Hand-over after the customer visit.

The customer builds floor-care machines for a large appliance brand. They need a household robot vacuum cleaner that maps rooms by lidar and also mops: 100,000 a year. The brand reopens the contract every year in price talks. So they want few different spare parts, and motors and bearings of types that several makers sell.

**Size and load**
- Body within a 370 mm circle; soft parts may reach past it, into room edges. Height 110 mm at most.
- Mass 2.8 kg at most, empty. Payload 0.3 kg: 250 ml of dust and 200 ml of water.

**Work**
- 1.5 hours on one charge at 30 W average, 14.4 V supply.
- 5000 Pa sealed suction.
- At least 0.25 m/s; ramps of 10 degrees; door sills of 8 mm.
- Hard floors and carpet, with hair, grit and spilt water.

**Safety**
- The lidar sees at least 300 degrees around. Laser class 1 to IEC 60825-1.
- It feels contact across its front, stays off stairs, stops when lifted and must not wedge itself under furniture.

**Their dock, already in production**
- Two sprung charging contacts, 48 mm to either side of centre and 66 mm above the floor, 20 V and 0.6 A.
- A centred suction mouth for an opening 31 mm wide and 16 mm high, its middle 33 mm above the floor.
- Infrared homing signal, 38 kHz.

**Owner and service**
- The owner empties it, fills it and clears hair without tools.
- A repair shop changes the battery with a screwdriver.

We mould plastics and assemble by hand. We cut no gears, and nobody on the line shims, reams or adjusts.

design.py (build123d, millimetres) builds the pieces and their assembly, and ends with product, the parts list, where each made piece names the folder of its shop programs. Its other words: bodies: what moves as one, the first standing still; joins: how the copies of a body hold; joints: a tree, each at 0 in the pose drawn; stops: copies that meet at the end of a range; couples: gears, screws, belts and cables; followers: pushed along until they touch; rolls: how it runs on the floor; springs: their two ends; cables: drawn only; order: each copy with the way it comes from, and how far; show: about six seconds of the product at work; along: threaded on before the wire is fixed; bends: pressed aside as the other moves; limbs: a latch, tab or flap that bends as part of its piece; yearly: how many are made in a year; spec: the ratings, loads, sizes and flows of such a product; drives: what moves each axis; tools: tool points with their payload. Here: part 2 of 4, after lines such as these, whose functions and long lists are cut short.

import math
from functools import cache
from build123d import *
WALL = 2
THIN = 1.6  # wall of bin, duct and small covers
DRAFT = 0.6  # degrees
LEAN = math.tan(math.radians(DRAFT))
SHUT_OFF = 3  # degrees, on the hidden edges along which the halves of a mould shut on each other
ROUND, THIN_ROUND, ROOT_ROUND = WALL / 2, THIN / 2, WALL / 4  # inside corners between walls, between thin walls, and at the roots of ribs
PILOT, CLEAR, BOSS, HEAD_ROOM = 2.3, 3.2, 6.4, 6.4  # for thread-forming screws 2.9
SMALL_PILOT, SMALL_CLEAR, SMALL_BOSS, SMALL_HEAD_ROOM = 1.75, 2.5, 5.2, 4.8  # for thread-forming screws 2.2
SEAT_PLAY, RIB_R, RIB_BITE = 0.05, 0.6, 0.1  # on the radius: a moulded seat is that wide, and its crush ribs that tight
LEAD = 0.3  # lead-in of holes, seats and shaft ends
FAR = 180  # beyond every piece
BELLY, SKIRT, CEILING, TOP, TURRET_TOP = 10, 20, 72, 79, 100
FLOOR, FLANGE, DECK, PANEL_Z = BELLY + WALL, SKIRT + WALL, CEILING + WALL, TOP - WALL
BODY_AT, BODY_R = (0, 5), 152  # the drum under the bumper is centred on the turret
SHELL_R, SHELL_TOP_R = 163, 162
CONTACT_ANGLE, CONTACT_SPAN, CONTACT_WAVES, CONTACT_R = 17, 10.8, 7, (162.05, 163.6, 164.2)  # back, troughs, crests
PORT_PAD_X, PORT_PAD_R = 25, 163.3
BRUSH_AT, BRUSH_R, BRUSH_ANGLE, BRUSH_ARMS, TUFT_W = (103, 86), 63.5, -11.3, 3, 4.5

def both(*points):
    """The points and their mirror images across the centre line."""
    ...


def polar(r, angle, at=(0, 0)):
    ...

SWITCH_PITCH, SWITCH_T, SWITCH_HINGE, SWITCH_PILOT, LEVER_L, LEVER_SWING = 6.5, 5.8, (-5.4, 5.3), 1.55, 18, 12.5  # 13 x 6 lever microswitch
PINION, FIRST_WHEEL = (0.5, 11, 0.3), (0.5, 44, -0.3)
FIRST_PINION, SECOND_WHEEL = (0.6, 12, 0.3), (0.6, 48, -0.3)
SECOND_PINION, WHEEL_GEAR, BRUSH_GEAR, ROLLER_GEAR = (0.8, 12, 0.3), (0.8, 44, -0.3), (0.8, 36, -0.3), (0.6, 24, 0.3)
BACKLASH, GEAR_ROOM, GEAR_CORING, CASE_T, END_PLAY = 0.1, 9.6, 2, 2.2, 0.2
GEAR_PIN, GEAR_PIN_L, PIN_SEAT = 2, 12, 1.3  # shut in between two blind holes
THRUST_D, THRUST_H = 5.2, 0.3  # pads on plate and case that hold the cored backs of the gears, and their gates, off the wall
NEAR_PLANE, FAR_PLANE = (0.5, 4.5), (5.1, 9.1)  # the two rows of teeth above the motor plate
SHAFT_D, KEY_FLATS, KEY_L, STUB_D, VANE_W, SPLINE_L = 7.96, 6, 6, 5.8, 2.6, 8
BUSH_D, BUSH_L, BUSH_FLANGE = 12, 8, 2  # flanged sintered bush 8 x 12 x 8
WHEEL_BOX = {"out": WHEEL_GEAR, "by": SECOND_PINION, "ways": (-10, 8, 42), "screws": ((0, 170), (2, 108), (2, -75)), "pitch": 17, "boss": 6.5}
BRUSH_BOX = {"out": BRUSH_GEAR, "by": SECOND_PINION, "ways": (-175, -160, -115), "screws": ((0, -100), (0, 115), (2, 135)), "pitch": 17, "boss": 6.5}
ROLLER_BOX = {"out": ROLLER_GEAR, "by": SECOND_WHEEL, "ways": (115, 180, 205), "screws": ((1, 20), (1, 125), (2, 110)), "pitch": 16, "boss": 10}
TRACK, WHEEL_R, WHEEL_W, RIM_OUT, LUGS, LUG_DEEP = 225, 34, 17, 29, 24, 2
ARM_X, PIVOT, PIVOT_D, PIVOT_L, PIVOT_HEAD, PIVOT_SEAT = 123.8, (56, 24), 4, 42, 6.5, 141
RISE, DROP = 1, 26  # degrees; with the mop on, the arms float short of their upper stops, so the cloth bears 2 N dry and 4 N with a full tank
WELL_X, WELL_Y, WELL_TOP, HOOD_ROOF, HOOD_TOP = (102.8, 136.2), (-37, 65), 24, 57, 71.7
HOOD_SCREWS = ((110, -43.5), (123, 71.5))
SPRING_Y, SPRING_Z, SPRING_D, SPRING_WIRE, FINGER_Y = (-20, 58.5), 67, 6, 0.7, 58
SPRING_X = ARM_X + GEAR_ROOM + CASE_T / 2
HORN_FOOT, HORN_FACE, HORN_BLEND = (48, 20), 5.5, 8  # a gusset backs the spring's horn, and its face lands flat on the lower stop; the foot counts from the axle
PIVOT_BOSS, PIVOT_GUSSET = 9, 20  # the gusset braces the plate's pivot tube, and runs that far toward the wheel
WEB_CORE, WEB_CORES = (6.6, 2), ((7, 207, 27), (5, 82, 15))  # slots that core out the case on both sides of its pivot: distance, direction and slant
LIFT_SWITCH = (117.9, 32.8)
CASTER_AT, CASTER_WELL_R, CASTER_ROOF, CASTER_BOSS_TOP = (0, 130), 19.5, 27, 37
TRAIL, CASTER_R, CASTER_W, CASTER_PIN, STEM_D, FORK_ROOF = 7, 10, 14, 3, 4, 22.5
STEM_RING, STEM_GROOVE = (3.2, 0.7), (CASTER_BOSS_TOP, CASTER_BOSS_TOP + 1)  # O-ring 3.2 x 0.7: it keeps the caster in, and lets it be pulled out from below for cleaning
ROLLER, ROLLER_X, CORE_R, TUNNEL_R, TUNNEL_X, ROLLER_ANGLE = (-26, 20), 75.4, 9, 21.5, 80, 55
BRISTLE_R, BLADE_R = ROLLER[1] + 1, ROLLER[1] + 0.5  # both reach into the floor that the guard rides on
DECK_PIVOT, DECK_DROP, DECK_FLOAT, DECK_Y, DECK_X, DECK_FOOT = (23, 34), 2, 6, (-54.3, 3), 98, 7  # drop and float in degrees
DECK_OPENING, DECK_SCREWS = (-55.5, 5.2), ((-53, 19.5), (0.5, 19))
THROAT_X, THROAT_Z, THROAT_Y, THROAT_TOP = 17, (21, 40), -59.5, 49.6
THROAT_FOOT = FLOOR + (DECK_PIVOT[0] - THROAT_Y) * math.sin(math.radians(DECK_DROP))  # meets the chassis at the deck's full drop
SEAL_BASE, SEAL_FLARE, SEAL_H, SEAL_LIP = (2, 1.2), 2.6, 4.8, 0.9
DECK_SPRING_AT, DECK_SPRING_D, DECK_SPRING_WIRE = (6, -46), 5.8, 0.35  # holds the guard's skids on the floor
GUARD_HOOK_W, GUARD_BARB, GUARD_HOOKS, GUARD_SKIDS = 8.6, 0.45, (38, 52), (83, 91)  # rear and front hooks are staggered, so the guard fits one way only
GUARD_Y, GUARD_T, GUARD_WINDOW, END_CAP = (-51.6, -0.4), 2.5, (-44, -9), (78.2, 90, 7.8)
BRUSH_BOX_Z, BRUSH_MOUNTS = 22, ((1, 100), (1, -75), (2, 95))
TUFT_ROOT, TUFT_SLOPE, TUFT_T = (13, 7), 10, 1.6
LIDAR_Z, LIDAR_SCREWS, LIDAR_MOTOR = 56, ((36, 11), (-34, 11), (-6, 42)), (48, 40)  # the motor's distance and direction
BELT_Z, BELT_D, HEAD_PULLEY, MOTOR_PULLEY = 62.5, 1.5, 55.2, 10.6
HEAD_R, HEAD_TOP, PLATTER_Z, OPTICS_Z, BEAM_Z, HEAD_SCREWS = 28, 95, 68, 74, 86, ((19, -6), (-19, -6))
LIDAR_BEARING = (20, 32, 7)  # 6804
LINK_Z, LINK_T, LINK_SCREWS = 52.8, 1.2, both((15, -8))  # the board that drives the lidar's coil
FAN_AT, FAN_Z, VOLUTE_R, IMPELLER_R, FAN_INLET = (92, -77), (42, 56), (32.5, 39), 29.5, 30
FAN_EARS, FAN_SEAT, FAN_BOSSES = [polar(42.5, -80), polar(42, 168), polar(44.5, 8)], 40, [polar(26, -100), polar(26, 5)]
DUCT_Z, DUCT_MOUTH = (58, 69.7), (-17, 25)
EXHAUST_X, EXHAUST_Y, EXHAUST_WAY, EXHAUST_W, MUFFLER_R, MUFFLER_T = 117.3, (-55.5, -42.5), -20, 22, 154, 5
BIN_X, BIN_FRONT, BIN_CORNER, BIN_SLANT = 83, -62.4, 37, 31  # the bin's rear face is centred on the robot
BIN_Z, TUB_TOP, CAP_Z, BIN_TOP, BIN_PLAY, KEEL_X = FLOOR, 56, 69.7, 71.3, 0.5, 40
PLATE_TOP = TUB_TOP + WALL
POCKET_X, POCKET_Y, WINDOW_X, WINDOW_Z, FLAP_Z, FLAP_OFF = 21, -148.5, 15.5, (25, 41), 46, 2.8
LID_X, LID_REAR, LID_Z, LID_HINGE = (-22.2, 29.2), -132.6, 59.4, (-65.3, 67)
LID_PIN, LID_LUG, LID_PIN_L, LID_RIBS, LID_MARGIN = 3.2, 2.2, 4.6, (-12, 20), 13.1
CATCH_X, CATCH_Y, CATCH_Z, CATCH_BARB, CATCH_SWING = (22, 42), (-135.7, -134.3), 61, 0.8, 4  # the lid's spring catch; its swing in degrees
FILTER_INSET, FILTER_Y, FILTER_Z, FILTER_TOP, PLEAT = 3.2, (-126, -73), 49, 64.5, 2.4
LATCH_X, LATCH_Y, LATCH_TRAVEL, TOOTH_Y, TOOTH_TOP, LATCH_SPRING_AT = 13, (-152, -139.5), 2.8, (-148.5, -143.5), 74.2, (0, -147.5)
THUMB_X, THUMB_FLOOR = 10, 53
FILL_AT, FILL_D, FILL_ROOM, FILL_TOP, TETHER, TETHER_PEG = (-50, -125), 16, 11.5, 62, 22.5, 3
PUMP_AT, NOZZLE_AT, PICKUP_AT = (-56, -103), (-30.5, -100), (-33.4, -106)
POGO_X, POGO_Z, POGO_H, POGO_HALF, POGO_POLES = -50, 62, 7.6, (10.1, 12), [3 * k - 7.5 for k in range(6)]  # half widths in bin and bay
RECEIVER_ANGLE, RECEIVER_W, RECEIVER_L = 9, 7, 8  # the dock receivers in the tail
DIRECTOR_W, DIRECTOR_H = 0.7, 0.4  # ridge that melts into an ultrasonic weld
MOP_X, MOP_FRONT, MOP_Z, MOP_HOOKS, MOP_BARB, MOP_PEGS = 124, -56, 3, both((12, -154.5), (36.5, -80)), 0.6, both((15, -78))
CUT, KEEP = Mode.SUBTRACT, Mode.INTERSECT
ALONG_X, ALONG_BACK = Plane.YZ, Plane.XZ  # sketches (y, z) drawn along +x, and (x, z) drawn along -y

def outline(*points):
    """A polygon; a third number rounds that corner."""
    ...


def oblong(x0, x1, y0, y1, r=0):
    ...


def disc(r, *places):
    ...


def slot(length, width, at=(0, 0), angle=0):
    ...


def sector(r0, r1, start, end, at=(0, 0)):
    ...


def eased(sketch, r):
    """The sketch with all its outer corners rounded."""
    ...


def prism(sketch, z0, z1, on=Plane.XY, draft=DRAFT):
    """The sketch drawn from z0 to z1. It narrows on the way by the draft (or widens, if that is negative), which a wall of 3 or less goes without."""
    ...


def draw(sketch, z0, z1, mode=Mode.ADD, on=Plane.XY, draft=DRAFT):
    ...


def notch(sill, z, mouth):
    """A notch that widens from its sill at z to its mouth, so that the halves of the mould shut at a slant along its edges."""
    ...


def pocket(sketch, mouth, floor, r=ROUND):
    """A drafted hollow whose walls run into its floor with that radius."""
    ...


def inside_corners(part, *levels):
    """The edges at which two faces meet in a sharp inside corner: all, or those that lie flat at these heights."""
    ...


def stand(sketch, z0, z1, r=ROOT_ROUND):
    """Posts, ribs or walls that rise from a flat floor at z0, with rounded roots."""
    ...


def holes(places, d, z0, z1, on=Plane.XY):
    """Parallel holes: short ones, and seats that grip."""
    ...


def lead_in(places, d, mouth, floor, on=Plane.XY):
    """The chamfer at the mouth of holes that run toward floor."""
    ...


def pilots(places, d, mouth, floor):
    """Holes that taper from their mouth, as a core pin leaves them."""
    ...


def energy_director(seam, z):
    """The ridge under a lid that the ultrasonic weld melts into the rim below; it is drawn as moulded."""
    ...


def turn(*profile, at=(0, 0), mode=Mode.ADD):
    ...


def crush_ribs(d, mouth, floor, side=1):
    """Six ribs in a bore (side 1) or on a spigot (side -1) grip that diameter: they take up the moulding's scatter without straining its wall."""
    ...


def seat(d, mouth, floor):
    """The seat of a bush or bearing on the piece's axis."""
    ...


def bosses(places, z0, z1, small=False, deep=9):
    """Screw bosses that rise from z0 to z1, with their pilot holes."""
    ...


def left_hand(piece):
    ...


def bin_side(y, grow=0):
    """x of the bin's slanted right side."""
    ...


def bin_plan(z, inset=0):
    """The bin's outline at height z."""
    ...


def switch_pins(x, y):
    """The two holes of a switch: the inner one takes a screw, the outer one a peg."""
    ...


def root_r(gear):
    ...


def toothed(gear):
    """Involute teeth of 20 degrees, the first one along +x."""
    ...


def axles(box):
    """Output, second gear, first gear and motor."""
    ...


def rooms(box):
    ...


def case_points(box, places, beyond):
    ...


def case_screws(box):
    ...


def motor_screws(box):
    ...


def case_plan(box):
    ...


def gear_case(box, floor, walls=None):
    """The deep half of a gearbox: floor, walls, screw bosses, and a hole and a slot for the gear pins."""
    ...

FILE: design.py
def motor_plate(box, more=None):
    """The flat half of a gearbox, which carries the motor and the gear pins."""
    draw(case_plan(box) + more if more else case_plan(box), -CASE_T, 0)
    square = sum(box["ways"][:2]) / 2 + 90
    for k, way in ((1, square), (1, square + 180), (3, box["ways"][2])):  # lips that locate the case before it meets the pins
        draw(sector(rooms(box)[k] - 1.2, rooms(box)[k], way - 15, way + 15, axles(box)[k]), 0, 2.5)
    second, first = axles(box)[1:3]
    draw(disc(THRUST_D / 2, first), 0, THRUST_H)
    for at, mouth in ((first, THRUST_H), (second, 0)):
        pilots([at], GEAR_PIN - 0.02, mouth, -PIN_SEAT)
    pilots(axles(box)[3:], box["boss"] + 0.1, -CASE_T, 0)
    holes(motor_screws(box), 2.8, -CASE_T, 0)
    holes(case_screws(box), SMALL_CLEAR, -CASE_T, 0)


def key_outline(play=0):
    """The two flats that carry a wheel or the side brush."""
    return disc(SHAFT_D / 2 - 0.12 + play) & oblong(-SHAFT_D, SHAFT_D, -KEY_FLATS / 2 - play, KEY_FLATS / 2 + play)


def spline_outline(play=0):
    """The four vanes that carry the roller; they pass through its bearing."""
    half = VANE_W / 2 + play
    return disc(SHAFT_D / 2 - 0.12 + play) & (oblong(-SHAFT_D, SHAFT_D, -half, half) + oblong(-half, half, -SHAFT_D, SHAFT_D))


def socket_for(shape, play, mouth, floor):
    draw(shape(play), mouth, floor, CUT)
    draw(shape(play + LEAD), mouth, mouth + math.copysign(2 * LEAD, floor - mouth), CUT, draft=45)


def make_pinion(motor=None):
    """Pressed on until the shaft's end meets the floor of its bore."""
    bore, length = (motor or WHEEL_MOTOR)[4:6]
    deep, top = length - CASE_T - END_PLAY, NEAR_PLANE[1] - END_PLAY
    with BuildPart() as pinion:
        draw(toothed(PINION), 0, top, draft=0)
        draw(disc(root_r(PINION) - 0.1), top, deep + 1.2)
        holes([(0, 0)], bore - 0.04, 0, deep)
        lead_in([(0, 0)], bore - 0.04, 0, deep)
    return pinion.part


def make_roller_pinion():
    return make_pinion(ROLLER_MOTOR)


def double_gear(wheel, pinion, plane, back, tip):
    """A wheel in plane, cored from its back face, with its pinion running on to tip."""
    face = sum(plane) - back
    way = math.copysign(1, face - back)
    with BuildPart() as gear:
        draw(toothed(wheel), *plane, draft=0)
        draw(disc(root_r(wheel) - 1.6) - disc(3), back, back + GEAR_CORING * way, CUT)
        draw(toothed(pinion), face, tip, draft=0)
        holes([(0, 0)], GEAR_PIN + 0.08, 0, GEAR_ROOM)
        lead_in([(0, 0)], GEAR_PIN + 0.08, min(back, tip), GEAR_ROOM)
    return gear.part


def make_first_gear():
    return double_gear(FIRST_WHEEL, FIRST_PINION, NEAR_PLANE, NEAR_PLANE[0], GEAR_ROOM - END_PLAY)


def make_second_gear():
    return double_gear(SECOND_WHEEL, SECOND_PINION, FAR_PLANE, FAR_PLANE[1], END_PLAY)


def output_gear(gear, plane, neck, shoulder, stub_end, splined=False, step=0.4):
    """An output gear on its hollow shaft: a stub at one end; beyond the shoulder the flats and a pilot hole, or the roller's spline."""
    way = math.copysign(1, shoulder - stub_end)
    near, far = (plane[0], plane[1]) if way > 0 else (plane[1], plane[0])
    collar, end = stub_end + way * (CASE_T + END_PLAY), shoulder + way * (SPLINE_L if splined else KEY_L)
    with BuildPart() as out:
        draw(toothed(gear), *plane, draft=0)
        if root_r(gear) > 9:
            draw(disc(root_r(gear) - 2) - disc(SHAFT_D / 2 + 0.4), near, near + 2 * way, CUT)
        draw(disc(SHAFT_D / 2), near, collar)
        draw(disc(STUB_D / 2), collar, stub_end)
        draw(disc(SHAFT_D / 2 + step), far, neck)
        draw(disc(SHAFT_D / 2), neck, shoulder)
        if splined:
            draw(disc(4.02), neck, neck + 5 * way, draft=0)  # tight in its 688 bearing
        draw(spline_outline() if splined else key_outline(), shoulder, end, draft=1 if splined else DRAFT)
        ends = out.faces().sort_by(Axis.Z)
        chamfer(ends[0].edges() + ends[-1].edges(), LEAD)
        if not splined:
            pilots([(0, 0)], PILOT, end, end - 9 * way)
        draw(disc(1.7), stub_end, end - 10.5 * way, CUT)
    return out.part


def make_wheel_gear():
    return output_gear(WHEEL_GEAR, NEAR_PLANE, END_PLAY, -BUSH_L - END_PLAY, GEAR_ROOM + CASE_T)


def make_brush_gear():
    return output_gear(BRUSH_GEAR, NEAR_PLANE, GEAR_ROOM + CASE_T - 2 * END_PLAY, GEAR_ROOM + CASE_T + BUSH_L + END_PLAY, -CASE_T, step=0.08)  # a slim neck, which clears the second gear's teeth


def make_roller_gear():
    return output_gear(ROLLER_GEAR, FAR_PLANE, 0, -7, GEAR_ROOM + CASE_T, splined=True)


# ======== wheel modules; the arm's origin is the axle ========
ARM_PIVOT = (PIVOT[0], PIVOT[1] - WHEEL_R)


def tangent(a, a_r, b, b_r):
    """The ends of the line that touches two circles, on the right of the way from a to b."""
    angle = math.degrees(math.atan2(b[1] - a[1], b[0] - a[0]) - math.acos((a_r - b_r) / math.dist(a, b)))
    return polar(a_r, angle, a), polar(b_r, angle, b)


def pivot_web():
    """Spreads from the pivot's boss to the lower case screw and to the motor's rim."""
    first, motor = axles(WHEEL_BOX)[2:]
    screw, boss, rim = (case_screws(WHEEL_BOX)[2], SMALL_BOSS / 2), (ARM_PIVOT, PIVOT_BOSS / 2), (motor, rooms(WHEEL_BOX)[3] + WALL)
    return outline(first, *tangent(*screw, *boss), *tangent(*boss, *rim), motor) + disc(PIVOT_BOSS / 2, ARM_PIVOT)


def make_right_wheel_arm():
    eye = (SPRING_Y[1] + 3, SPRING_Z - WHEEL_R)
    reach = (HOOD_ROOF + WALL - PIVOT[1] - (SPRING_Y[1] - PIVOT[0]) * math.sin(math.radians(DROP))) / math.cos(math.radians(DROP))
    knee = (SPRING_Y[1], ARM_PIVOT[1] + reach)  # level with the housing's roof at full drop
    horn = outline(HORN_FOOT, (*polar(HORN_FACE, -90 - DROP, knee), HORN_BLEND), knee, (SPRING_Y[1], eye[1] + 3.4, 1), (eye[0] + 3, eye[1] + 3.4, 2.5), (eye[0] + 3, 8), (54, 8))
    with BuildPart() as arm:
        gear_case(WHEEL_BOX, pivot_web() + horn, pivot_web())
        pilots([(0, 0)], STUB_D + 0.2, GEAR_ROOM, GEAR_ROOM + CASE_T)
        for distance, way, slant in WEB_CORES:
            draw(slot(*WEB_CORE, polar(distance, way, ARM_PIVOT), slant), 0, GEAR_ROOM, CUT)
        pilots([ARM_PIVOT], PIVOT_D + 0.4, 0, GEAR_ROOM)
        pilots([ARM_PIVOT], PIVOT_D + 0.2, GEAR_ROOM + CASE_T, GEAR_ROOM)
        holes([eye], 2.2, GEAR_ROOM, GEAR_ROOM + CASE_T)  # for the spring's hook
    return arm.part


def make_left_wheel_arm():
    return left_hand(make_right_wheel_arm())


def make_right_arm_plate():
    finger = outline((FINGER_Y, 14), (FINGER_Y, 36, 1), (FINGER_Y + 4, 36, 1.5), (FINGER_Y + 5, 8), (54, 8))  # trips the lift switch
    tube_end = WELL_X[0] + 0.5 - ARM_X
    (x, y), toe = ARM_PIVOT, ARM_PIVOT[0] - PIVOT_GUSSET
    with BuildPart() as plate:
        motor_plate(WHEEL_BOX, pivot_web() + finger)
        draw(disc(BUSH_D / 2 + WALL), -CASE_T, BUSH_FLANGE - BUSH_L)
        draw(disc(4, ARM_PIVOT), -CASE_T, tube_end)
        slope = prism(outline((toe, -CASE_T), (x, -CASE_T), (x, tube_end)), -FAR, FAR, ALONG_BACK, 0)
        add(prism(oblong(toe - 1, x, y - THIN / 2, y + THIN / 2), -CASE_T, tube_end) & slope)
        seat(BUSH_D, BUSH_FLANGE - BUSH_L, 0)
        pilots([ARM_PIVOT], PIVOT_D + 0.6, 0, tube_end + 2.5)
        holes([ARM_PIVOT], PIVOT_D + 0.2, tube_end, tube_end + 2.5)
    return plate.part


def make_left_arm_plate():
    return left_hand(make_right_arm_plate())


def swung(y, z):
    """y of the arm's upright edge at y, where it passes height z at full drop."""
    return PIVOT[0] + (y - PIVOT[0]) / math.cos(math.radians(DROP)) - (z - PIVOT[1]) * math.tan(math.radians(DROP))


def housing_notches():
    """Room for the motor, the deck's saddle and the shaft's lug."""
    x0, y1 = WELL_X[0], WELL_Y[1]
    return [notch(oblong(x0 - 3, x0 + 0.6, DECK_PIVOT[0] + 5.8, y1 - 1), HOOD_ROOF - 0.5, WELL_TOP), notch(oblong(x0 - 3, x0 + 0.6, DECK_PIVOT[0] - 5.1, DECK_PIVOT[0] + 8), DECK_PIVOT[1] + 2.3, WELL_TOP),
            notch(oblong(SPRING_X - 1.6, FAR, PIVOT[0] - 4.6, FAR), HOOD_ROOF + WALL + 1, WELL_TOP)]


def arch(r, inner, outer):
    """The vault over the wheel."""
    return prism(disc(r, (0, WHEEL_R)), inner - 1, outer + 1, ALONG_X, 0) & prism(oblong(inner, outer, -r, r), HOOD_ROOF - 1, HOOD_TOP + 1)


def make_right_wheel_housing():
    (x0, x1), (y0, y1), roof = WELL_X, WELL_Y, HOOD_ROOF + WALL
    with BuildPart() as hood:
        draw(oblong(x0 - WALL, x1 + WALL, y0 - WALL, y1 + WALL, 4), WELL_TOP, roof)
        add(arch(HOOD_TOP - WHEEL_R, x0 - WALL + 0.6, ARM_X + 0.9))
        fillet(inside_corners(hood.part, roof).filter_by(Axis.Y).sort_by(Axis.X)[-1], ROUND)
        for x, y in HOOD_SCREWS:
            draw(slot(13, 8, (x, y - math.copysign(2.5, y)), 90), WELL_TOP, WELL_TOP + WALL)
        vault = arch(HOOD_TOP - WHEEL_R - THIN, x0 + 0.4, ARM_X - 1.1)
        add([pocket(oblong(x0 - 0.2, x1 + 0.3, y0, y1, 2), WELL_TOP, HOOD_ROOF), vault.fillet(THIN_ROUND, vault.edges().filter_by(lambda edge: edge.geom_type != GeomType.LINE))], mode=CUT)
        draw(oblong(SPRING_X - 2, x1 + 0.5, -1.5, 1.5), HOOD_ROOF, WHEEL_R + rooms(WHEEL_BOX)[0] + WALL + PIVOT[0] * math.sin(math.radians(RISE)))  # the arm's upper stop
        # spring anchor, notched for the hook
        draw(oblong(SPRING_X - 1.3, SPRING_X + 1.3, y0, SPRING_Y[0] + 0.08), roof, SPRING_Z + 3)
        draw(oblong(SPRING_X - 2, SPRING_X + 2, SPRING_Y[0] - 4.6, SPRING_Y[0] - 3), SPRING_Z + 3, SPRING_Z, CUT)
        screw_at, peg_at = switch_pins(*LIFT_SWITCH)
        draw(disc(1, peg_at), roof, roof + 3)
        draw(disc(2.2, screw_at), HOOD_ROOF, HOOD_ROOF - 2.6)
        holes([screw_at], SWITCH_PILOT, HOOD_ROOF - 2.6, roof)
        lead_in([screw_at], SWITCH_PILOT, roof, 0)
        add(housing_notches(), mode=CUT)
        # slots for the finger and the horn; the horn's ends in the lower stop
        draw(oblong(SPRING_X - 1.7, x1 + 0.1, swung(SPRING_Y[1], roof), y1), roof, HOOD_ROOF - 0.5, CUT)
        draw(oblong(ARM_X - CASE_T - 0.8, ARM_X + 0.8, swung(FINGER_Y, roof) - 1, y1 - 0.6), roof, HOOD_ROOF - 0.5, CUT)
        holes(HOOD_SCREWS, CLEAR, WELL_TOP, WELL_TOP + WALL)
    return hood.part


def make_left_wheel_housing():
    return left_hand(make_right_wheel_housing())


HUB_FACE = -BUSH_L - END_PLAY - KEY_L  # where the wheel gear's shaft ends
WHEEL_MID = TRACK / 2 - ARM_X


@cache
def make_wheel_hub():
    low, high, web, bore = WHEEL_MID - WHEEL_W / 2, WHEEL_MID + WHEEL_W / 2, HUB_FACE - WALL, RIM_OUT - WALL
    with BuildPart() as hub:
        turn((0, web), (bore - 0.3, web, ROUND), (bore - 0.2, low), (RIM_OUT - 0.1, low), (RIM_OUT, HUB_FACE), (RIM_OUT - 0.2, high), (bore, high), (bore - 0.2, HUB_FACE), (0, HUB_FACE))
        draw(disc(6), HUB_FACE, HUB_FACE + KEY_L - 0.1)
        with PolarLocations(0, 6):
            draw(oblong(5, bore + 0.5, -0.7, 0.7), HUB_FACE, HUB_FACE + 4.5)
        fillet(inside_corners(hub.part).filter_by_position(Axis.Z, HUB_FACE, HUB_FACE + 4), THIN_ROUND)
        socket_for(key_outline, 0.04, HUB_FACE + KEY_L - 0.1, HUB_FACE)
        holes([(0, 0)], CLEAR, web, HUB_FACE)
    return hub.part


def make_tyre():
    low, high = WHEEL_MID - WHEEL_W / 2, WHEEL_MID + WHEEL_W / 2
    with BuildPart() as tyre:
        turn((RIM_OUT - 0.1, low), (WHEEL_R - 0.2, low, 0.8), (WHEEL_R, WHEEL_MID), (WHEEL_R - 0.2, high, 0.8), (RIM_OUT - 0.2, high), (RIM_OUT, HUB_FACE))
        for edge, start in ((low, 0), (high, 180 / LUGS)):  # two staggered rows of lugs
            with PolarLocations(0, LUGS, start):
                draw(oblong(WHEEL_R - LUG_DEEP, WHEEL_R + 1, -1.6, 1.6), edge, WHEEL_MID + math.copysign(0.6, edge - WHEEL_MID), CUT)
    return tyre.part


def coil(outer, wire, length):
    with BuildPart() as spring:
        draw(disc(outer / 2) - disc(outer / 2 - wire), 0, length, draft=0)
    return spring.part


def make_wheel_spring():
    return coil(SPRING_D, SPRING_WIRE, SPRING_Y[1] - SPRING_Y[0])


FORK_R, FORK_FOOT, FORK_NOSE, FORK_SLOPE = CASTER_WELL_R - 1, 6, 2.5, 25


def fork_notch():
    return prism(oblong(-CASTER_W / 2 - 0.4, CASTER_W / 2 + 0.4, -FORK_R - 1, 5.5 - FORK_R), FORK_FOOT - 1, CASTER_R + 7, draft=SHUT_OFF)


def fork_ramp():
    """The fork's nose rises, so that a sill lifts it instead of stopping it."""
    start, end = FORK_NOSE, FORK_R + 1
    side = outline((start, FORK_FOOT - 1), (end, FORK_FOOT - 1), (end, FORK_FOOT + (end - start) * math.tan(math.radians(FORK_SLOPE))), (start, FORK_FOOT))
    return prism(side, -end, end, ALONG_X, 0)


def make_caster_fork():
    r, foot, cheek = FORK_R, FORK_FOOT, CASTER_W / 2 + 0.3
    with BuildPart() as fork:
        turn((r - WALL, foot), (r - 0.7, foot), (r, foot + 1.2), (r - 0.3, FORK_ROOF + WALL, 1.5), (0, FORK_ROOF + WALL), (0, FORK_ROOF), (r - WALL - 0.3, FORK_ROOF))
        for s in (1, -1):
            draw(oblong(s * cheek, s * (cheek + 2.2), -r, r) & disc(r - 1), FORK_ROOF, foot + 0.5)
        fillet(inside_corners(fork.part).filter_by_position(Axis.Z, foot + 1, FORK_ROOF), ROUND)
        add([fork_notch(), fork_ramp()], mode=CUT)
        draw(disc(4.2), FORK_ROOF + WALL, CASTER_ROOF)
        holes([(0, 0)], STEM_D - 0.06, FORK_ROOF, CASTER_ROOF)
        lead_in([(0, 0)], STEM_D - 0.06, FORK_ROOF, CASTER_ROOF)
        holes([(-TRAIL, CASTER_R)], CASTER_PIN - 0.05, -cheek - 3, r + 1, ALONG_X)
    return fork.part


def make_caster_roller():
    half, bore = CASTER_W / 2, CASTER_PIN / 2 + 0.08
    with BuildPart() as roller:
        turn((bore, -half), (3.4, -half), (3.5, -1), (7, -1), (7.1, 0.5 - half), (CASTER_R - 0.6, 0.5 - half, 1), (CASTER_R, 0), (CASTER_R - 0.6, half - 0.5, 1), (7.1, half - 0.5), (7, 1), (3.5, 1), (3.4, half), (bore, half))
    return roller.part


def make_caster_stem():
    r, floor, (low, high) = STEM_D / 2, STEM_RING[0] / 2, STEM_GROOVE
    with BuildPart() as stem:
        turn((0, FORK_ROOF - 1.4), (3.3, FORK_ROOF - 1.4, 0.4), (3.3, FORK_ROOF), (r, FORK_ROOF), (r, low), (floor, low), (floor, high), (r, high), (r, high + 1.5), (r - LEAD, high + 1.8), (0, high + 1.8))
    return stem.part


# ======== brush deck ========
def tunnel(r, x, foot):
    """The roller's tunnel: round on top, its flanks and ends drafted down to foot."""
    (y, z), flare = ROLLER, (ROLLER[1] - foot) * LEAN
    with BuildSketch() as section:
        with BuildLine():
            ThreePointArc((y + r, z), (y, z + r), (y - r, z))
            Polyline((y - r, z), (y - r - flare, foot), (y + r + flare, foot), (y + r, z))
        make_face()
    return prism(section.sketch, -x - 1, x + 1, ALONG_X, 0) & prism(oblong(-x, x, y - r - 2, y + r + 2), foot, z + r + 1)


def throat_opening():
    return prism(oblong(-THROAT_X, THROAT_X, *THROAT_Z, 3), 1 - THROAT_Y, -ROLLER[0], ALONG_BACK)


def deck_arm_side():
    y, z = DECK_PIVOT
    return outline((-20, FLOOR), (DECK_Y[1], FLOOR), (y + 5, z - 5), (y + 4.6, z + 5, 3), (y - 5, z + 5), (-20, FLOOR + 6))


def guard_hooks():
    """Where the guard's four hooks stand, and the way their barbs point."""
    return [(x, y, way) for at, way in zip(zip(GUARD_HOOKS, GUARD_Y), (-1, 1)) for x, y in both(at)]


def cap_plan(grow, x0):
    return oblong(x0, END_CAP[1] + 0.4 + grow, ROLLER[0] - END_CAP[2] - 0.4 - grow, ROLLER[0] + END_CAP[2] + 0.4 + grow)


def deck_pockets():
    """Open from below: the tunnel, the coring under the throat, the end cap's pocket, the slot for the drive bearing's boss, and the relief over the chassis behind."""
    y, z = ROLLER
    boss = prism(disc(10.4, ROLLER) + oblong(y - 12, y + 12, 0, z + 1), -TUNNEL_X - WALL - 3, 1 - TUNNEL_X, ALONG_X, 0) & notch(oblong(-TUNNEL_X - WALL - 1, 0, y - 9.85, y + 9.85), z + 11, 0)
    vault, cap = tunnel(TUNNEL_R, TUNNEL_X, DECK_FOOT - 1), prism(cap_plan(0, TUNNEL_X - 2), DECK_FOOT - 1, z + END_CAP[2] + 0.1)
    ends = [edge for edge in vault.edges() if abs(edge.center().X) > TUNNEL_X - 1 and edge.center().Z > DECK_FOOT]
    return [vault.fillet(ROUND, ends), pocket(oblong(-THROAT_X, THROAT_X, THROAT_Y + 2.4, y - TUNNEL_R - WALL - 0.2, 1.5), FLOOR - ROUND, THROAT_Z[0] - WALL),
            cap.fillet(ROUND, cap.edges().filter_by(Axis.X).group_by(Axis.Z)[-1]), boss, prism(oblong(-FAR, FAR, -FAR, DECK_Y[0]), FLOOR - 1, THROAT_FOOT)]


def deck_arm():
    return prism(deck_arm_side(), DECK_X - 4, DECK_X + 1, ALONG_X, 0) & prism(oblong(DECK_X - 3, DECK_X - 0.2, -40, 40), FLOOR, 45)


def make_brush_deck():
    (y, z), out, end = ROLLER, TUNNEL_R + WALL, TUNNEL_X + WALL
    with BuildPart() as deck:
        draw(oblong(-end, DECK_X, *DECK_Y), FLOOR, FLOOR + WALL)  # fills the chassis' opening
        add(tunnel(out, end, FLOOR + WALL))
        draw(oblong(-end, end, y - out - 0.1, y + out + 0.1) + cap_plan(WALL, TUNNEL_X), FLOOR, DECK_FOOT)
        draw(cap_plan(WALL, TUNNEL_X), FLOOR + WALL, z + END_CAP[2] + 0.1 + WALL)
        # throat, with the flange for its seal; the flange's foot and top are the deck's stops
        draw(oblong(-THROAT_X - WALL, THROAT_X + WALL, THROAT_Y + 1, y - 6), FLOOR + 1, THROAT_Z[1] + WALL)
        fillet(inside_corners(deck.part).filter_by_position(Axis.Y, DECK_Y[0] + 1, FAR), ROUND)
        draw(oblong(-THROAT_X - 6, THROAT_X + 6, THROAT_Y, THROAT_Y + 2.4), THROAT_FOOT, THROAT_TOP)
        fillet(inside_corners(deck.part).filter_by_position(Axis.Z, THROAT_Z[0], THROAT_TOP), ROUND)
        draw(disc(2.4, DECK_SPRING_AT), THROAT_Z[1] + WALL, THROAT_Z[1] + WALL + 2)  # seats the deck's spring
        # lugs for the gearbox, and the right swing arm with its trunnion
        for at, high in DECK_SCREWS:
            draw(oblong(-end, 4.4 - end, at - 3.2 if at < y else at - 4, at + 4.5 if at < y else at + 3.2), FLOOR, high + 3)
        add(deck_arm())
        draw(disc(3, DECK_PIVOT), DECK_X - 2, WELL_X[0] - 2.7, on=ALONG_X, draft=0)
        draw(disc(PIVOT_D / 2, DECK_PIVOT), WELL_X[0] - 2.7, WELL_X[0], on=ALONG_X)
        add([*deck_pockets(), throat_opening()], mode=CUT)
        holes(DECK_SCREWS, SMALL_PILOT, -end - 1, 4.5 - end, ALONG_X)
        for x, edge, way in guard_hooks():
            draw(oblong(x - GUARD_HOOK_W / 2 - 0.1, x + GUARD_HOOK_W / 2 + 0.1, edge + way * 0.05, edge - way * 1.95), FLOOR - ROUND, FLOOR + WALL + ROUND, CUT, draft=0)
    return deck.part


DECK_SPRING_Z = (THROAT_Z[1] + WALL, DUCT_Z[0])


def make_deck_spring():
    return coil(DECK_SPRING_D, DECK_SPRING_WIRE, DECK_SPRING_Z[1] - DECK_SPRING_Z[0])


def in_roller_box(y, z):
    return ROLLER[0] - y, z - ROLLER[1]


ROLLER_BOX_X = TUNNEL_X + WALL + CASE_T


def make_roller_gearbox():
    trunnion = in_roller_box(*DECK_PIVOT)
    with BuildPart() as case:
        gear_case(ROLLER_BOX, disc(4, trunnion))
        draw(disc(2.2, trunnion), GEAR_ROOM + CASE_T, WELL_X[0] - 2.7 - ROLLER_BOX_X)
        draw(oblong(trunnion[0] - 0.8, trunnion[0] + 0.8, trunnion[1] - 3.4, trunnion[1] + 3.4), GEAR_ROOM + CASE_T, WELL_X[0] - 2.7 - ROLLER_BOX_X)
        draw(disc(PIVOT_D / 2, trunnion), WELL_X[0] - 2.7 - ROLLER_BOX_X, WELL_X[0] - ROLLER_BOX_X)
        pilots([(0, 0)], STUB_D + 0.2, GEAR_ROOM, GEAR_ROOM + CASE_T)
    return case.part


def make_roller_motor_plate():
    ears = [in_roller_box(*at) for at in DECK_SCREWS]
    with BuildPart() as plate:
        web = outline((ears[0][0], ears[0][1] - 3.5), (0, -6), (ears[1][0], ears[1][1] - 3.5), axles(ROLLER_BOX)[3], axles(ROLLER_BOX)[1], (ears[0][0], ears[0][1] + 3.5))
        motor_plate(ROLLER_BOX, web + disc(3.6, *ears) + disc(14, axles(ROLLER_BOX)[3]))
        draw(disc(10), -CASE_T, -6)
        seat(16, 0, -5)  # for the 688 bearing
        holes([(0, 0)], 13.5, -6, -5)
        holes(ears, SMALL_CLEAR, -CASE_T, 0)
    return plate.part


FIN_R, FIN_T, BLADE_T, BLADE_ROOT, PLUG_L, PLUG_T = 13.5, 3.6, 1, 9.5, 9, 1.8
CHEVRON, ROW_FOOT, CHANNEL_R = 5.3, 3, 12.5


def core_bore(way):
    return prism(disc(CORE_R - 1.6), way * ROLLER_X, 0, ALONG_X)


def along_roller(r):
    return prism(disc(r), -ROLLER_X, ROLLER_X, ALONG_X, 0)


def chevron(width):
    """The plan of a bristle row: its ends lead, which gathers the dirt toward the throat."""
    spine = [(-ROLLER_X - 1, CHEVRON), (0, -CHEVRON), (ROLLER_X + 1, CHEVRON)]
    return outline(*[(x, y - width / 2) for x, y in spine], *[(x, y + width / 2) for x, y in spine[::-1]])


def blade_slot(way):
    return prism(oblong(-ROLLER_X - 1, ROLLER_X + 1, -BLADE_T / 2 - 0.07, BLADE_T / 2 + 0.07), -way * FIN_R, -way * BLADE_ROOT, ALONG_BACK)


def make_roller_core():
    """Each bristle row stands in a channel between two ribs, each blade in the slot of a fin."""
    channel = (prism(chevron(ROW_FOOT + 2.8), 0, CHANNEL_R + 0.5) - prism(chevron(ROW_FOOT + 0.25), CHANNEL_R + 0.5, 0)) & along_roller(CHANNEL_R)
    with BuildPart() as core:
        add([along_roller(CORE_R), channel, Rot(180, 0, 0) * channel])
        for way in (1, -1):
            draw(oblong(-ROLLER_X, ROLLER_X, -FIN_R, FIN_R), 0, way * FIN_T / 2)
        add([core_bore(1), core_bore(-1), blade_slot(1), blade_slot(-1)], mode=CUT)
    return core.part


def roller_plug():
    """A flange that keeps hair from the bearing, on a spigot that is bonded into the core."""
    draw(disc(15), -PLUG_T, 0)
    turn((0, 0), (CORE_R - 1.63, 0), (CORE_R - 1.63 - PLUG_L * LEAN, PLUG_L - LEAD), (CORE_R - 1.63 - PLUG_L * LEAN - LEAD, PLUG_L), (0, PLUG_L))


def make_drive_plug():
    with BuildPart() as plug:
        roller_plug()
        pilots([(0, 0)], 9.6, -PLUG_T, 1.4)
        socket_for(spline_outline, 0.3, 1.4, SPLINE_L - PLUG_T + 0.3)  # the play lets the roller tilt out by hand
        holes([(0, 0)], 2.2, SPLINE_L - PLUG_T, SPLINE_L - PLUG_T + 0.7)  # room for the vestige of the gear's gate
        draw(disc(CORE_R - 3.4), PLUG_L, SPLINE_L - PLUG_T + 1.5, CUT)
    return plug.part


def make_idle_plug():
    with BuildPart() as plug:
        roller_plug()
        draw(disc(CORE_R - 3.2) - disc(3.4), PLUG_L, 0, CUT)
        holes([(0, 0)], 2.95, -PLUG_T, PLUG_L - 2)
        lead_in([(0, 0)], 2.95, -PLUG_T, 0)
    return plug.part


def make_roller_blade():
    with BuildPart() as blade:
        draw(oblong(0.5 - ROLLER_X, ROLLER_X - 0.5, BLADE_ROOT, BLADE_R, 1), 0, BLADE_T)
    return blade.part


def make_bristle_row():
    """Nylon bristles in a plastic foot, trimmed round."""
    with BuildPart() as row:
        add(prism(chevron(ROW_FOOT), 0, CHANNEL_R, draft=0) & along_roller(CHANNEL_R))
        add(prism(chevron(2), 0, BRISTLE_R, draft=0) & along_roller(BRISTLE_R))
        add(along_roller(CORE_R), mode=CUT)
        draw(oblong(1 - ROLLER_X, ROLLER_X - 1, -CORE_R, CORE_R), 0, BRISTLE_R, KEEP, draft=0)
    return row.part


def make_felt_washer():
    with BuildPart() as washer:
        draw(disc(9.5) - disc(4.2), 0, 1)
    return washer.part


def make_roller_end_cap():
    length, half, foot = END_CAP[1] - END_CAP[0], END_CAP[2], DECK_FOOT - ROLLER[1]
    with BuildPart() as cap:
        draw(oblong(-half, half, foot, half, 2), 0, length)
        draw(oblong(THIN - half, half - THIN, foot + THIN, half - THIN, 1) - disc(5), length, WALL, CUT)
        seat(7, 0, 3)  # for the 683 bearing
        draw(disc(2.9), 3, length - WALL, CUT)
    return cap.part

def make_roller_guard():
    low, catch = DECK_FOOT - GUARD_T, FLOOR + WALL
    with BuildPart() as guard:
        draw(oblong(2 - DECK_X, DECK_X - 2, *GUARD_Y, 3), low, DECK_FOOT)
        chamfer(guard.faces().sort_by(Axis.Z)[0].edges(), 1)
        draw(oblong(-ROLLER_X - 2.4, ROLLER_X + 2.4, *GUARD_WINDOW, 1.5), low, DECK_FOOT, CUT)
        skid = outline((GUARD_Y[1] - 2, low), (ROLLER[0] + 4, 0, 10), (ROLLER[0] - 4, 0, 10), (GUARD_Y[0] + 2, low))
        for x, _ in both(*[(x, 0) for x in GUARD_SKIDS]):  # the deck rides on these
            add(prism(skid, x - 2, x + 2, ALONG_X, 0) & prism(oblong(x - 1, x + 1, *GUARD_Y), low, -1))
        for x, y, way in guard_hooks():
            hook = outline((y - way * 0.1, DECK_FOOT), (y, catch), (y + way * GUARD_BARB, catch + GUARD_BARB), (y + way * GUARD_BARB, catch + 0.9), (y - way * 0.4, catch + 2.6), (y - way * 1.15, catch + 2.6), (y - way * 1.35, DECK_FOOT))
            add(prism(hook, x - 7, x + 7, ALONG_X, 0) & prism(oblong(x - GUARD_HOOK_W / 2, x + GUARD_HOOK_W / 2, y - 3, y + 3), DECK_FOOT, catch + 3, draft=SHUT_OFF))  # ramps of 45 degrees let go by hand
    return guard.part


def make_guard_lip():
    with BuildPart() as lip:
        draw(oblong(-ROLLER_X, ROLLER_X, 0, DECK_FOOT, 0.6), 0, BLADE_T)
    return lip.part


def throat_rim(grow):
    return oblong(-THROAT_X - grow, THROAT_X + grow, THROAT_Z[0] - grow, THROAT_Z[1] + grow, 3 + grow)


def make_throat_seal():
    """A flared lip of soft rubber, 30 Shore A, drawn free: the bin bends it by 1.5 with about 1 N, so the deck floats on it."""
    wide, base = SEAL_BASE
    flare = math.degrees(math.atan(SEAL_FLARE / (SEAL_H - base)))
    with BuildPart() as seal:
        draw(throat_rim(wide), 0, base)
        draw(throat_rim(wide + SEAL_FLARE), SEAL_H, base, draft=flare)
        draw(throat_rim(wide + SEAL_FLARE - SEAL_LIP / math.cos(math.radians(flare))), SEAL_H, base, CUT, draft=flare)
        draw(throat_rim(0), 0, base, CUT)
    return seal.part


# ======== side brush ========
def make_brush_gearbox():
    ears, floor = case_points(BRUSH_BOX, BRUSH_MOUNTS, 4.2), GEAR_ROOM + CASE_T
    tabs = [slot(14, 8, at, way) for at, (_, way) in zip(case_points(BRUSH_BOX, BRUSH_MOUNTS, 1.2), BRUSH_MOUNTS)]
    with BuildPart() as case:
        gear_case(BRUSH_BOX, tabs)
        draw(disc(BUSH_D / 2 + WALL), floor, floor + BUSH_L - BUSH_FLANGE)
        fillet(inside_corners(case.part, floor), ROUND)
        seat(BUSH_D, floor + BUSH_L - BUSH_FLANGE, floor - END_PLAY)
        turn((0, GEAR_ROOM), (SHAFT_D / 2 + 0.55, GEAR_ROOM), (SHAFT_D / 2 + 0.9, floor), (0, floor), mode=CUT)
        holes(ears, CLEAR, GEAR_ROOM, floor)
        # posts beside the second gear hold the brush gear's face, as its neck is too slim to rest on the bush
        stand(disc(1.2, *[polar(7, BRUSH_BOX["ways"][0] + turn_by) for turn_by in (65, 180, 295)]), GEAR_ROOM, NEAR_PLANE[1] + END_PLAY)
    return case.part


def make_brush_motor_plate():
    with BuildPart() as plate:
        motor_plate(BRUSH_BOX)
        pilots([(0, 0)], STUB_D + 0.2, 0, -CASE_T)
    return plate.part


BRUSH_FACE = BRUSH_BOX_Z - BUSH_L - END_PLAY - KEY_L  # where the brush gear's shaft ends
HUB_Z, HUB_REACH = (3.6, BELLY - 0.6), 27


def tuft_roof(r):
    return TUFT_ROOT[1] + TUFT_T / 2 + 0.03 - (r - TUFT_ROOT[0]) * math.tan(math.radians(TUFT_SLOPE))


def tuft_slots():
    root, end = TUFT_ROOT[0] - 0.2, HUB_REACH + 1
    side = outline((root - 0.1, 0), (end, 0), (end, tuft_roof(end)), (root, tuft_roof(root)))
    channel = prism(side, -4, 4, ALONG_BACK, 0) & prism(oblong(0, end + 1, -TUFT_W / 2 - 0.07, TUFT_W / 2 + 0.07), HUB_Z[0], HUB_Z[1])
    return [Rot(0, 0, 360 * k / BRUSH_ARMS) * channel for k in range(BRUSH_ARMS)]


def make_brush_hub():
    (low, high), reach = HUB_Z, HUB_REACH
    with BuildPart() as hub:
        draw(disc(12), low, high)
        with PolarLocations(0, BRUSH_ARMS):
            add(prism(outline((8, low), (reach, low), (reach - 0.3, tuft_roof(reach) + 1.7), (8, high)), -5, 5, ALONG_BACK, 0) & prism(oblong(0, reach + 1, -4, 4), low, high))
        draw(disc(6), high, BRUSH_FACE + KEY_L - 0.1)
        add(tuft_slots(), mode=CUT)
        draw(disc(10.2) - disc(5.6), low, high - WALL, CUT)
        socket_for(key_outline, 0.04, BRUSH_FACE + KEY_L - 0.1, BRUSH_FACE)
        pilots([(0, 0)], HEAD_ROOM, low, BRUSH_FACE - WALL)
        holes([(0, 0)], CLEAR, low, BRUSH_FACE)
    return hub.part


def make_bristle_tuft():
    """Set to point 2.7 into the floor, and drawn as the floor bends it."""
    (root, z), slope = TUFT_ROOT, math.tan(math.radians(TUFT_SLOPE))
    knee = root + (z - TUFT_T / 2) / slope
    side = outline((root, z - TUFT_T / 2), (knee, 0, 60), (BRUSH_R, 0), (BRUSH_R, TUFT_T), (knee, TUFT_T, 60), (root, z + TUFT_T / 2))
    with BuildPart() as tuft:
        draw(side, -TUFT_W / 2, TUFT_W / 2, on=ALONG_BACK, draft=0)
    return tuft.part


# ======== lidar; its origin lies on the head's axis ========
LIDAR_MOTOR_AT = polar(*LIDAR_MOTOR)
LIDAR_MOTOR_SCREWS = [polar(8.5, LIDAR_MOTOR[1] + way, LIDAR_MOTOR_AT) for way in (90, -90)]
BEARING_Z = PLATTER_Z - LIDAR_BEARING[2]
INDEX_R, INDEX_TEETH, TOOTH_W, ZERO_W = 22.4, 15, 4.4, 2.2  # the toothed ring gives the head's angle; its one narrow tooth marks straight ahead


def make_lidar_base():
    feet, top, bore = [(x - BODY_AT[0], y - BODY_AT[1]) for x, y in LIDAR_SCREWS], LIDAR_Z + WALL, LIDAR_BEARING[0] / 2
    with BuildPart() as base:
        draw(disc(HEAD_R + 2) + slot(LIDAR_MOTOR[0] + 28, 28, polar(LIDAR_MOTOR[0] / 2, LIDAR_MOTOR[1]), LIDAR_MOTOR[1]), LIDAR_Z, top)
        for x, y in feet:
            draw(slot(24, 9, polar(math.hypot(x, y) - 7.5, angle := math.degrees(math.atan2(y, x))), angle), LIDAR_Z, top)
        turn((0, top), (bore + 1.3, top), (bore + 1.2, BEARING_Z), (bore - SEAT_PLAY, BEARING_Z), (bore - 3 * SEAT_PLAY, PLATTER_Z - LEAD), (bore - 3 * SEAT_PLAY - LEAD, PLATTER_Z), (0, PLATTER_Z))
        crush_ribs(2 * bore, PLATTER_Z, BEARING_Z, -1)
        draw(disc(bore - WALL), LIDAR_Z, PLATTER_Z - WALL, CUT)
        holes([(0, 0)], 7, LIDAR_Z, PLATTER_Z)  # the optical link looks through here
        draw(disc(SMALL_BOSS / 2, *LINK_SCREWS), top, top + 2)
        bosses(LINK_SCREWS, LIDAR_Z, LINK_Z + LINK_T, small=True, deep=6)
        holes(feet, CLEAR, LIDAR_Z, top)
        holes([LIDAR_MOTOR_AT], 6.1, LIDAR_Z, top)
        holes(LIDAR_MOTOR_SCREWS, 2.2, LIDAR_Z, top)
        holes([(0, -INDEX_R)], 4.1, LIDAR_Z, top)
    return base.part


def make_lidar_platter():
    ring, foot, top, floor = LIDAR_BEARING[1] / 2, BELT_Z - 2.2, PLATTER_Z + WALL, (HEAD_PULLEY - BELT_D) / 2
    with BuildPart() as platter:
        turn((ring - 1.8, PLATTER_Z), (ring + SEAT_PLAY, PLATTER_Z), (ring + 3 * SEAT_PLAY, BEARING_Z + LEAD), (ring + 3 * SEAT_PLAY + LEAD, BEARING_Z), (ring + 1.8, BEARING_Z), (ring + 1.9, PLATTER_Z, ROUND), (HEAD_R - 2.3, PLATTER_Z, ROUND), (HEAD_R - 2.2, foot), (HEAD_R + 0.3, foot),
             (HEAD_R + 0.3, BELT_Z - 1.2), (floor, BELT_Z - 0.7), (floor, BELT_Z + 0.7), (HEAD_R + 0.3, BELT_Z + 1.2), (HEAD_R + 0.2, top), (ring - 1.9, top))
        crush_ribs(2 * ring, BEARING_Z, PLATTER_Z)
        for k in range(INDEX_TEETH):
            half = (TOOTH_W if k else ZERO_W) / 2
            with Locations(Rot(0, 0, 360 * k / INDEX_TEETH - 90)):
                draw(oblong(INDEX_R - 0.6, INDEX_R + 0.6, -half, half), PLATTER_Z, BEARING_Z + 0.5)
        fillet(inside_corners(platter.part, PLATTER_Z).filter_by(GeomType.LINE), ROOT_ROUND)
        bosses(HEAD_SCREWS, top, OPTICS_Z, small=True, deep=6)
        fillet(inside_corners(platter.part, top), ROOT_ROUND)
        draw(disc(HEAD_R - THIN - 0.3) - disc(HEAD_R - THIN - 1.5), top, top + 1.5)  # centres the hood
    return platter.part


def head_windows():
    return disc(4, (-12, BEAM_Z)) + disc(6, (10, BEAM_Z))


def make_lidar_hood():
    foot, seat = PLATTER_Z + WALL, OPTICS_Z + 1.2
    with BuildPart() as hood:
        turn((HEAD_R - THIN, foot), (HEAD_R, foot), (HEAD_R - 0.3, HEAD_TOP, 2), (0, HEAD_TOP), (0, HEAD_TOP - THIN), (HEAD_R - THIN - 0.3, HEAD_TOP - THIN, THIN_ROUND))
        stand(disc(4.1, *HEAD_SCREWS), HEAD_TOP - THIN, seat)
        draw(disc(SMALL_HEAD_ROOM / 2 + 0.2, *HEAD_SCREWS), HEAD_TOP, seat + 2.5, CUT)
        holes(HEAD_SCREWS, SMALL_CLEAR, seat, seat + 2.5)
        draw(head_windows(), -10, -HEAD_R - 1, CUT, ALONG_BACK, 0)
    return hood.part


def make_lidar_pulley():
    floor, rim = (MOTOR_PULLEY - BELT_D) / 2, MOTOR_PULLEY / 2 + 0.6
    with BuildPart() as pulley:
        turn((0.98, LEAD - 2.6), (0.98 + LEAD, -2.6), (2.6, -2.6), (2.6, -2), (rim, -2), (rim, -1.1), (floor, -0.7), (floor, 0.7), (rim, 1.1), (rim, 2), (0.98, 2))
    return pulley.part


# ======== air duct, from the bin's outlet to the fan's inlet ========
def duct_plan(inset=0):
    left, (x, y), r = DUCT_MOUTH[0] - 5, FAN_AT, 20
    with BuildSketch() as plan:
        add(outline((left, THROAT_Y), (left, -47), (0, -34, 12), (x - r, -34, 20), (x + r, y + 9, 18), (x + r, y - r, 18), (x - r, y - r, 18), (x - r, y - 1), (x - 38, THROAT_Y)))
        if inset:
            offset(amount=-inset, kind=Kind.INTERSECTION)
    return plan.sketch


DUCT_SCREWS = [(FAN_AT[0] + x, FAN_AT[1] + y) for x, y in FAN_BOSSES]


def make_air_duct():
    low, high = DUCT_Z
    with BuildPart() as duct:
        draw(duct_plan(), low + THIN, high)
        draw(duct_plan() + disc(4.4, *DUCT_SCREWS) + disc(23.5, FAN_AT), low, low + THIN)
        draw(disc(3, *DUCT_SCREWS), low + THIN, low + WALL)
        draw(disc(2.4, DECK_SPRING_AT), low, low - 2)
        add(pocket(eased(duct_plan(THIN + 0.1), 1), high, low + THIN, THIN_ROUND), mode=CUT)
        draw(oblong(*DUCT_MOUTH, THROAT_Y - 1, THROAT_Y + 3), high, low + 3, CUT)
        holes([FAN_AT], FAN_INLET, low, low + THIN)
        holes(DUCT_SCREWS, SMALL_CLEAR, low, low + WALL)
    return duct.part


def make_duct_lid():
    with BuildPart() as lid:
        draw(duct_plan(0.1), DUCT_Z[1], BIN_TOP)
        draw(eased(duct_plan(THIN + 0.2), 1) - duct_plan(THIN + 1.4), DUCT_Z[1], DUCT_Z[1] - 1)  # tongue that locates the weld
        energy_director((duct_plan(0.55) - duct_plan(0.55 + DIRECTOR_W)) - oblong(*DUCT_MOUTH, THROAT_Y - 1, THROAT_Y + 3), DUCT_Z[1])
    return lid.part


def make_duct_seal():
    """Drawn at its free thickness: the filter lid squeezes it by a third as the bin latches."""
    with BuildPart() as seal:
        draw(oblong(DUCT_MOUTH[0] - 4.5, DUCT_MOUTH[1] + 4, DUCT_Z[0], BIN_TOP + 0.4, 1) - oblong(*DUCT_MOUTH, DUCT_Z[0] + 3.2, BIN_TOP - 2.8, 1), 0, 4.5, draft=0)
    return seal.part


def make_fan_seal():
    with BuildPart() as seal:
        draw(disc(FAN_INLET / 2 + 5.5) - disc(FAN_INLET / 2 + 0.5), 0, 3)
    return seal.part


def make_muffler():
    """Open-cell foam across the exhaust chamber, behind the vents."""
    with BuildPart() as muffler:
        draw(oblong(-EXHAUST_W / 2, EXHAUST_W / 2, FLANGE, CEILING, 1), 0, MUFFLER_T, draft=0)
    return muffler.part


# ======== bin: dust chamber on the right, water tank on the left ========
TUB_WALL, TUB_ROUND = 1.8, 0.9
DIVIDER_X, DIVIDER_Y, DIVIDER_T, CHIMNEY_R = POCKET_X + 1.1, POCKET_Y + 0.8, 1.3, 4.1  # at the tub's rim
INLET_Y = BIN_FRONT - (BIN_TOP - FLAP_Z) * LEAN - TUB_WALL  # the face that the inlet flap lies on
FLAP_SEATS = (INLET_Y, POCKET_Y)
FLAP_X, FLAP_PIN, FLAP_PIN_L, FLAP_FACE = 18, 2, 40, FLAP_OFF - 0.05


def bin_window():
    return oblong(-WINDOW_X, WINDOW_X, *WINDOW_Z, 3)


def port_window():
    return oblong(-FLAP_X - 1, FLAP_X + 1, WINDOW_Z[0] - 4, WINDOW_Z[1] + 3, 3)


def nose_chamfer(z, long, high):
    """Leads the bin's front edge at height z into the bay; high counts upward."""
    front = BIN_FRONT - (BIN_TOP - z) * LEAN
    return prism(outline((front - long, z), (front + long, z), (front + long, z + 2 * high)), -FAR, FAR, ALONG_X, 0)


def thumb_cup(grow=0):
    return oblong(-THUMB_X - THIN - grow, THUMB_X + THIN + grow, -FAR, LATCH_Y[0] + 1.4 + grow)


def cup_notch():
    return notch(thumb_cup(0.1), THUMB_FLOOR - THIN - 0.2, TUB_TOP)


def hook_shafts(grow=0):
    """The shafts that keep the slots of the mop's front hooks out of the tank and the dust chamber."""
    return Sketch() + [oblong(x - math.copysign(3 + grow, x), x + math.copysign(2.2 + grow, x), y - 3.9 - grow, y + 3.9 + grow, TUB_ROUND + grow) for x, y in MOP_HOOKS[2:]]


def dividers(thick):
    """The tank's wall, and the walls round the pocket of the emptying flap."""
    half = thick / 2
    around = oblong(-DIVIDER_X - half, DIVIDER_X + half, -FAR, DIVIDER_Y + half, half) - oblong(-DIVIDER_X, DIVIDER_X - half, -FAR, DIVIDER_Y - half)
    return oblong(-DIVIDER_X - half, half - DIVIDER_X, -FAR, 0) + around


def make_bin_tub():
    floor = BIN_Z + TUB_WALL
    with BuildPart() as tub:
        draw(bin_plan(TUB_TOP), TUB_TOP, BIN_Z)
        fillet(tub.faces().sort_by(Axis.Z)[0].edges(), TUB_ROUND + TUB_WALL)  # also leads the bin into the bay
        draw(oblong(-PORT_PAD_X, PORT_PAD_X, -FAR, -155) & disc(PORT_PAD_R), TUB_TOP, BIN_Z + 4)  # the dock's mouth seals on this pad
        # tank, dust chamber and pocket of the emptying flap; the chimney for the water tube stands in the tank
        chimney = disc(CHIMNEY_R, NOZZLE_AT) + oblong(NOZZLE_AT[0], -DIVIDER_X, NOZZLE_AT[1] - DIVIDER_T / 2, NOZZLE_AT[1] + DIVIDER_T / 2)
        add(pocket(eased(bin_plan(TUB_TOP, TUB_WALL) - dividers(DIVIDER_T) - chimney, 1.5), TUB_TOP, floor, TUB_ROUND), mode=CUT)
        stand(hook_shafts(TUB_WALL), floor, TUB_TOP, TUB_ROUND)
        add(cup_notch(), mode=CUT)
        draw(disc(2.6, NOZZLE_AT), TUB_TOP, BIN_Z, CUT)
        # ribs whose notches take the flaps' pins
        for seat in FLAP_SEATS:
            for s in (1, -1):
                draw(oblong(s * (FLAP_X + 0.1), s * (POCKET_X + 0.6), seat - FLAP_OFF - 3, seat + 0.6), floor, FLAP_Z + 2.5)
            draw(slot(10, FLAP_PIN + 0.1, (seat - FLAP_OFF, FLAP_Z + 5 - FLAP_PIN / 2 - 0.05), 90), -FLAP_PIN_L / 2 - 0.3, FLAP_PIN_L / 2 + 0.3, CUT, ALONG_X, 0)
        # keels that run in the chassis and end in the tail skids; sockets, shafts and slots for the mop carrier
        skid = outline((-126, BIN_Z), (-138, MOP_Z + TUB_WALL), (-144, MOP_Z + TUB_WALL), (-152, BIN_Z))
        keel = outline((-128, BIN_Z), (-128, BELLY + 0.2), (BIN_FRONT - 18, BELLY + 0.2), (BIN_FRONT - 13, BIN_Z))
        for s in (1, -1):
            draw(keel, s * (KEEL_X - 1.9), s * (KEEL_X - 0.3), on=ALONG_X)
            add(prism(skid, -KEEL_X, KEEL_X, ALONG_X, 0) & prism(oblong(s * (KEEL_X - 2.2), s * (KEEL_X - 0.2), -160, -120), BIN_Z, MOP_Z))
        draw(disc(4.7, *MOP_PEGS) - disc(3.1, *MOP_PEGS), BIN_Z, BELLY + 0.2)
        draw(hook_shafts(), TUB_TOP, floor, CUT)
        for x, y in MOP_HOOKS:
            draw(oblong(x - math.copysign(2.4, x), x + math.copysign(0.05, x), y - 3.3, y + 3.3), BIN_Z, floor, CUT)
        draw(bin_window(), 60, 70, CUT, ALONG_BACK, 0)
        draw(bin_window(), -POCKET_Y - 3, -POCKET_Y + 1, CUT, ALONG_BACK, 0)
        draw(port_window(), -POCKET_Y + 8, FAR, CUT, ALONG_BACK, 0)
    return tub.part


def lid_plan(grow=0, front=None, rear=None, r=1):
    """The lid follows the bin's slanted side, so that more of the dust chamber lies open under it."""
    front, rear, left, right = front or BIN_FRONT + grow, rear or LID_REAR - grow, LID_X[0] - grow, LID_X[1] + grow
    knee = BIN_FRONT - (right - bin_side(BIN_FRONT, grow - LID_MARGIN)) / math.tan(math.radians(BIN_SLANT))
    return outline((left, front, r), (right, front, r), (right, knee), (bin_side(rear, grow - LID_MARGIN), rear, r), (left, rear, r))


def lid_recess(grow=0, catch_room=1.6):
    """For the lid, its catch, and the finger that works the catch."""
    (tip, root), rear = CATCH_X, CATCH_Y[0]
    catch = oblong(tip - 1 - grow, root + 3 + grow, rear - catch_room - grow, LID_REAR + 3, 1 + grow)
    return lid_plan(0.5 + grow, BIN_FRONT + 5, LID_REAR - 1.4 - grow, 1 + grow) + catch + oblong(tip + 8 - grow, tip + 22 + grow, rear - 8.3 - grow, LID_REAR + 3, 3 + grow)


def lug_recess(grow=0):
    """Room for the lid's lugs to swing."""
    return lid_recess(grow) + oblong(LID_X[0] - LID_LUG - 0.4 - grow, LID_X[1] + LID_LUG + 0.4 + grow, LID_HINGE[0] - 9 - grow, BIN_FRONT + 5)


def filter_pad(inset, front=None, rear=None):
    front, rear, inset = front or FILTER_Y[1] - inset, rear or FILTER_Y[0] + inset, FILTER_INSET + inset
    return outline((LID_X[0] + inset, front, 1), *[(bin_side(y, -LID_MARGIN - inset), y, 1) for y in (front, rear)], (LID_X[0] + inset, rear, 1))


def filter_opening():
    return filter_pad(-0.5, FILTER_Y[1] + 1, FILTER_Y[0] - 3.4)


def fill_pocket(grow=0):
    """Walled off from the dry room and open to the side: what is spilt at the filler runs off outside."""
    (x, y), half = FILL_AT, FILL_ROOM + grow
    return disc(half, (x + 1.5, y)) + oblong(-FAR, x + 1.5, y - half, y + half)


def bin_top_notches():
    """Open from above: the lid's recess, the pockets of latch, thumb and filler, and the notches for connector, contacts and receivers."""
    pockets = [pocket(eased(lug_recess(0.1), 1), CAP_Z, PLATE_TOP, THIN_ROUND), pocket(fill_pocket(0.1), CAP_Z, PLATE_TOP, THIN_ROUND),
               prism(oblong(-LATCH_X - 0.3, LATCH_X + 0.3, LATCH_Y[0] - 0.25, LATCH_Y[1] + 0.25, 1), CAP_Z, PLATE_TOP)]
    tail = [(s * angle, half) for angle, half in ((CONTACT_ANGLE, 9.1), (RECEIVER_ANGLE, RECEIVER_W / 2 + 0.12)) for s in (1, -1)]
    mouths = [oblong(LID_X[0] - LID_LUG - 0.6, LID_X[1] + LID_LUG + 0.6, BIN_FRONT - 1, 0), oblong(-FAR, 1 - BIN_X, FILL_AT[1] - FILL_ROOM - 0.2, FILL_AT[1] + FILL_ROOM + 0.2)]
    return [*pockets, *[notch(mouth, PLATE_TOP, CAP_Z) for mouth in mouths], notch(oblong(0.1 - THUMB_X, THUMB_X - 0.1, -FAR, LATCH_Y[0] - 0.1), THUMB_FLOOR, CAP_Z),
            notch(oblong(POGO_X - POGO_HALF[0], POGO_X + POGO_HALF[0], BIN_FRONT - 3, BIN_FRONT + 1), POGO_Z, CAP_Z),
            *[Rot(0, 0, angle) * notch(oblong(-half, half, -FAR, 3 - SHELL_TOP_R), POGO_Z, CAP_Z) for angle, half in tail]]
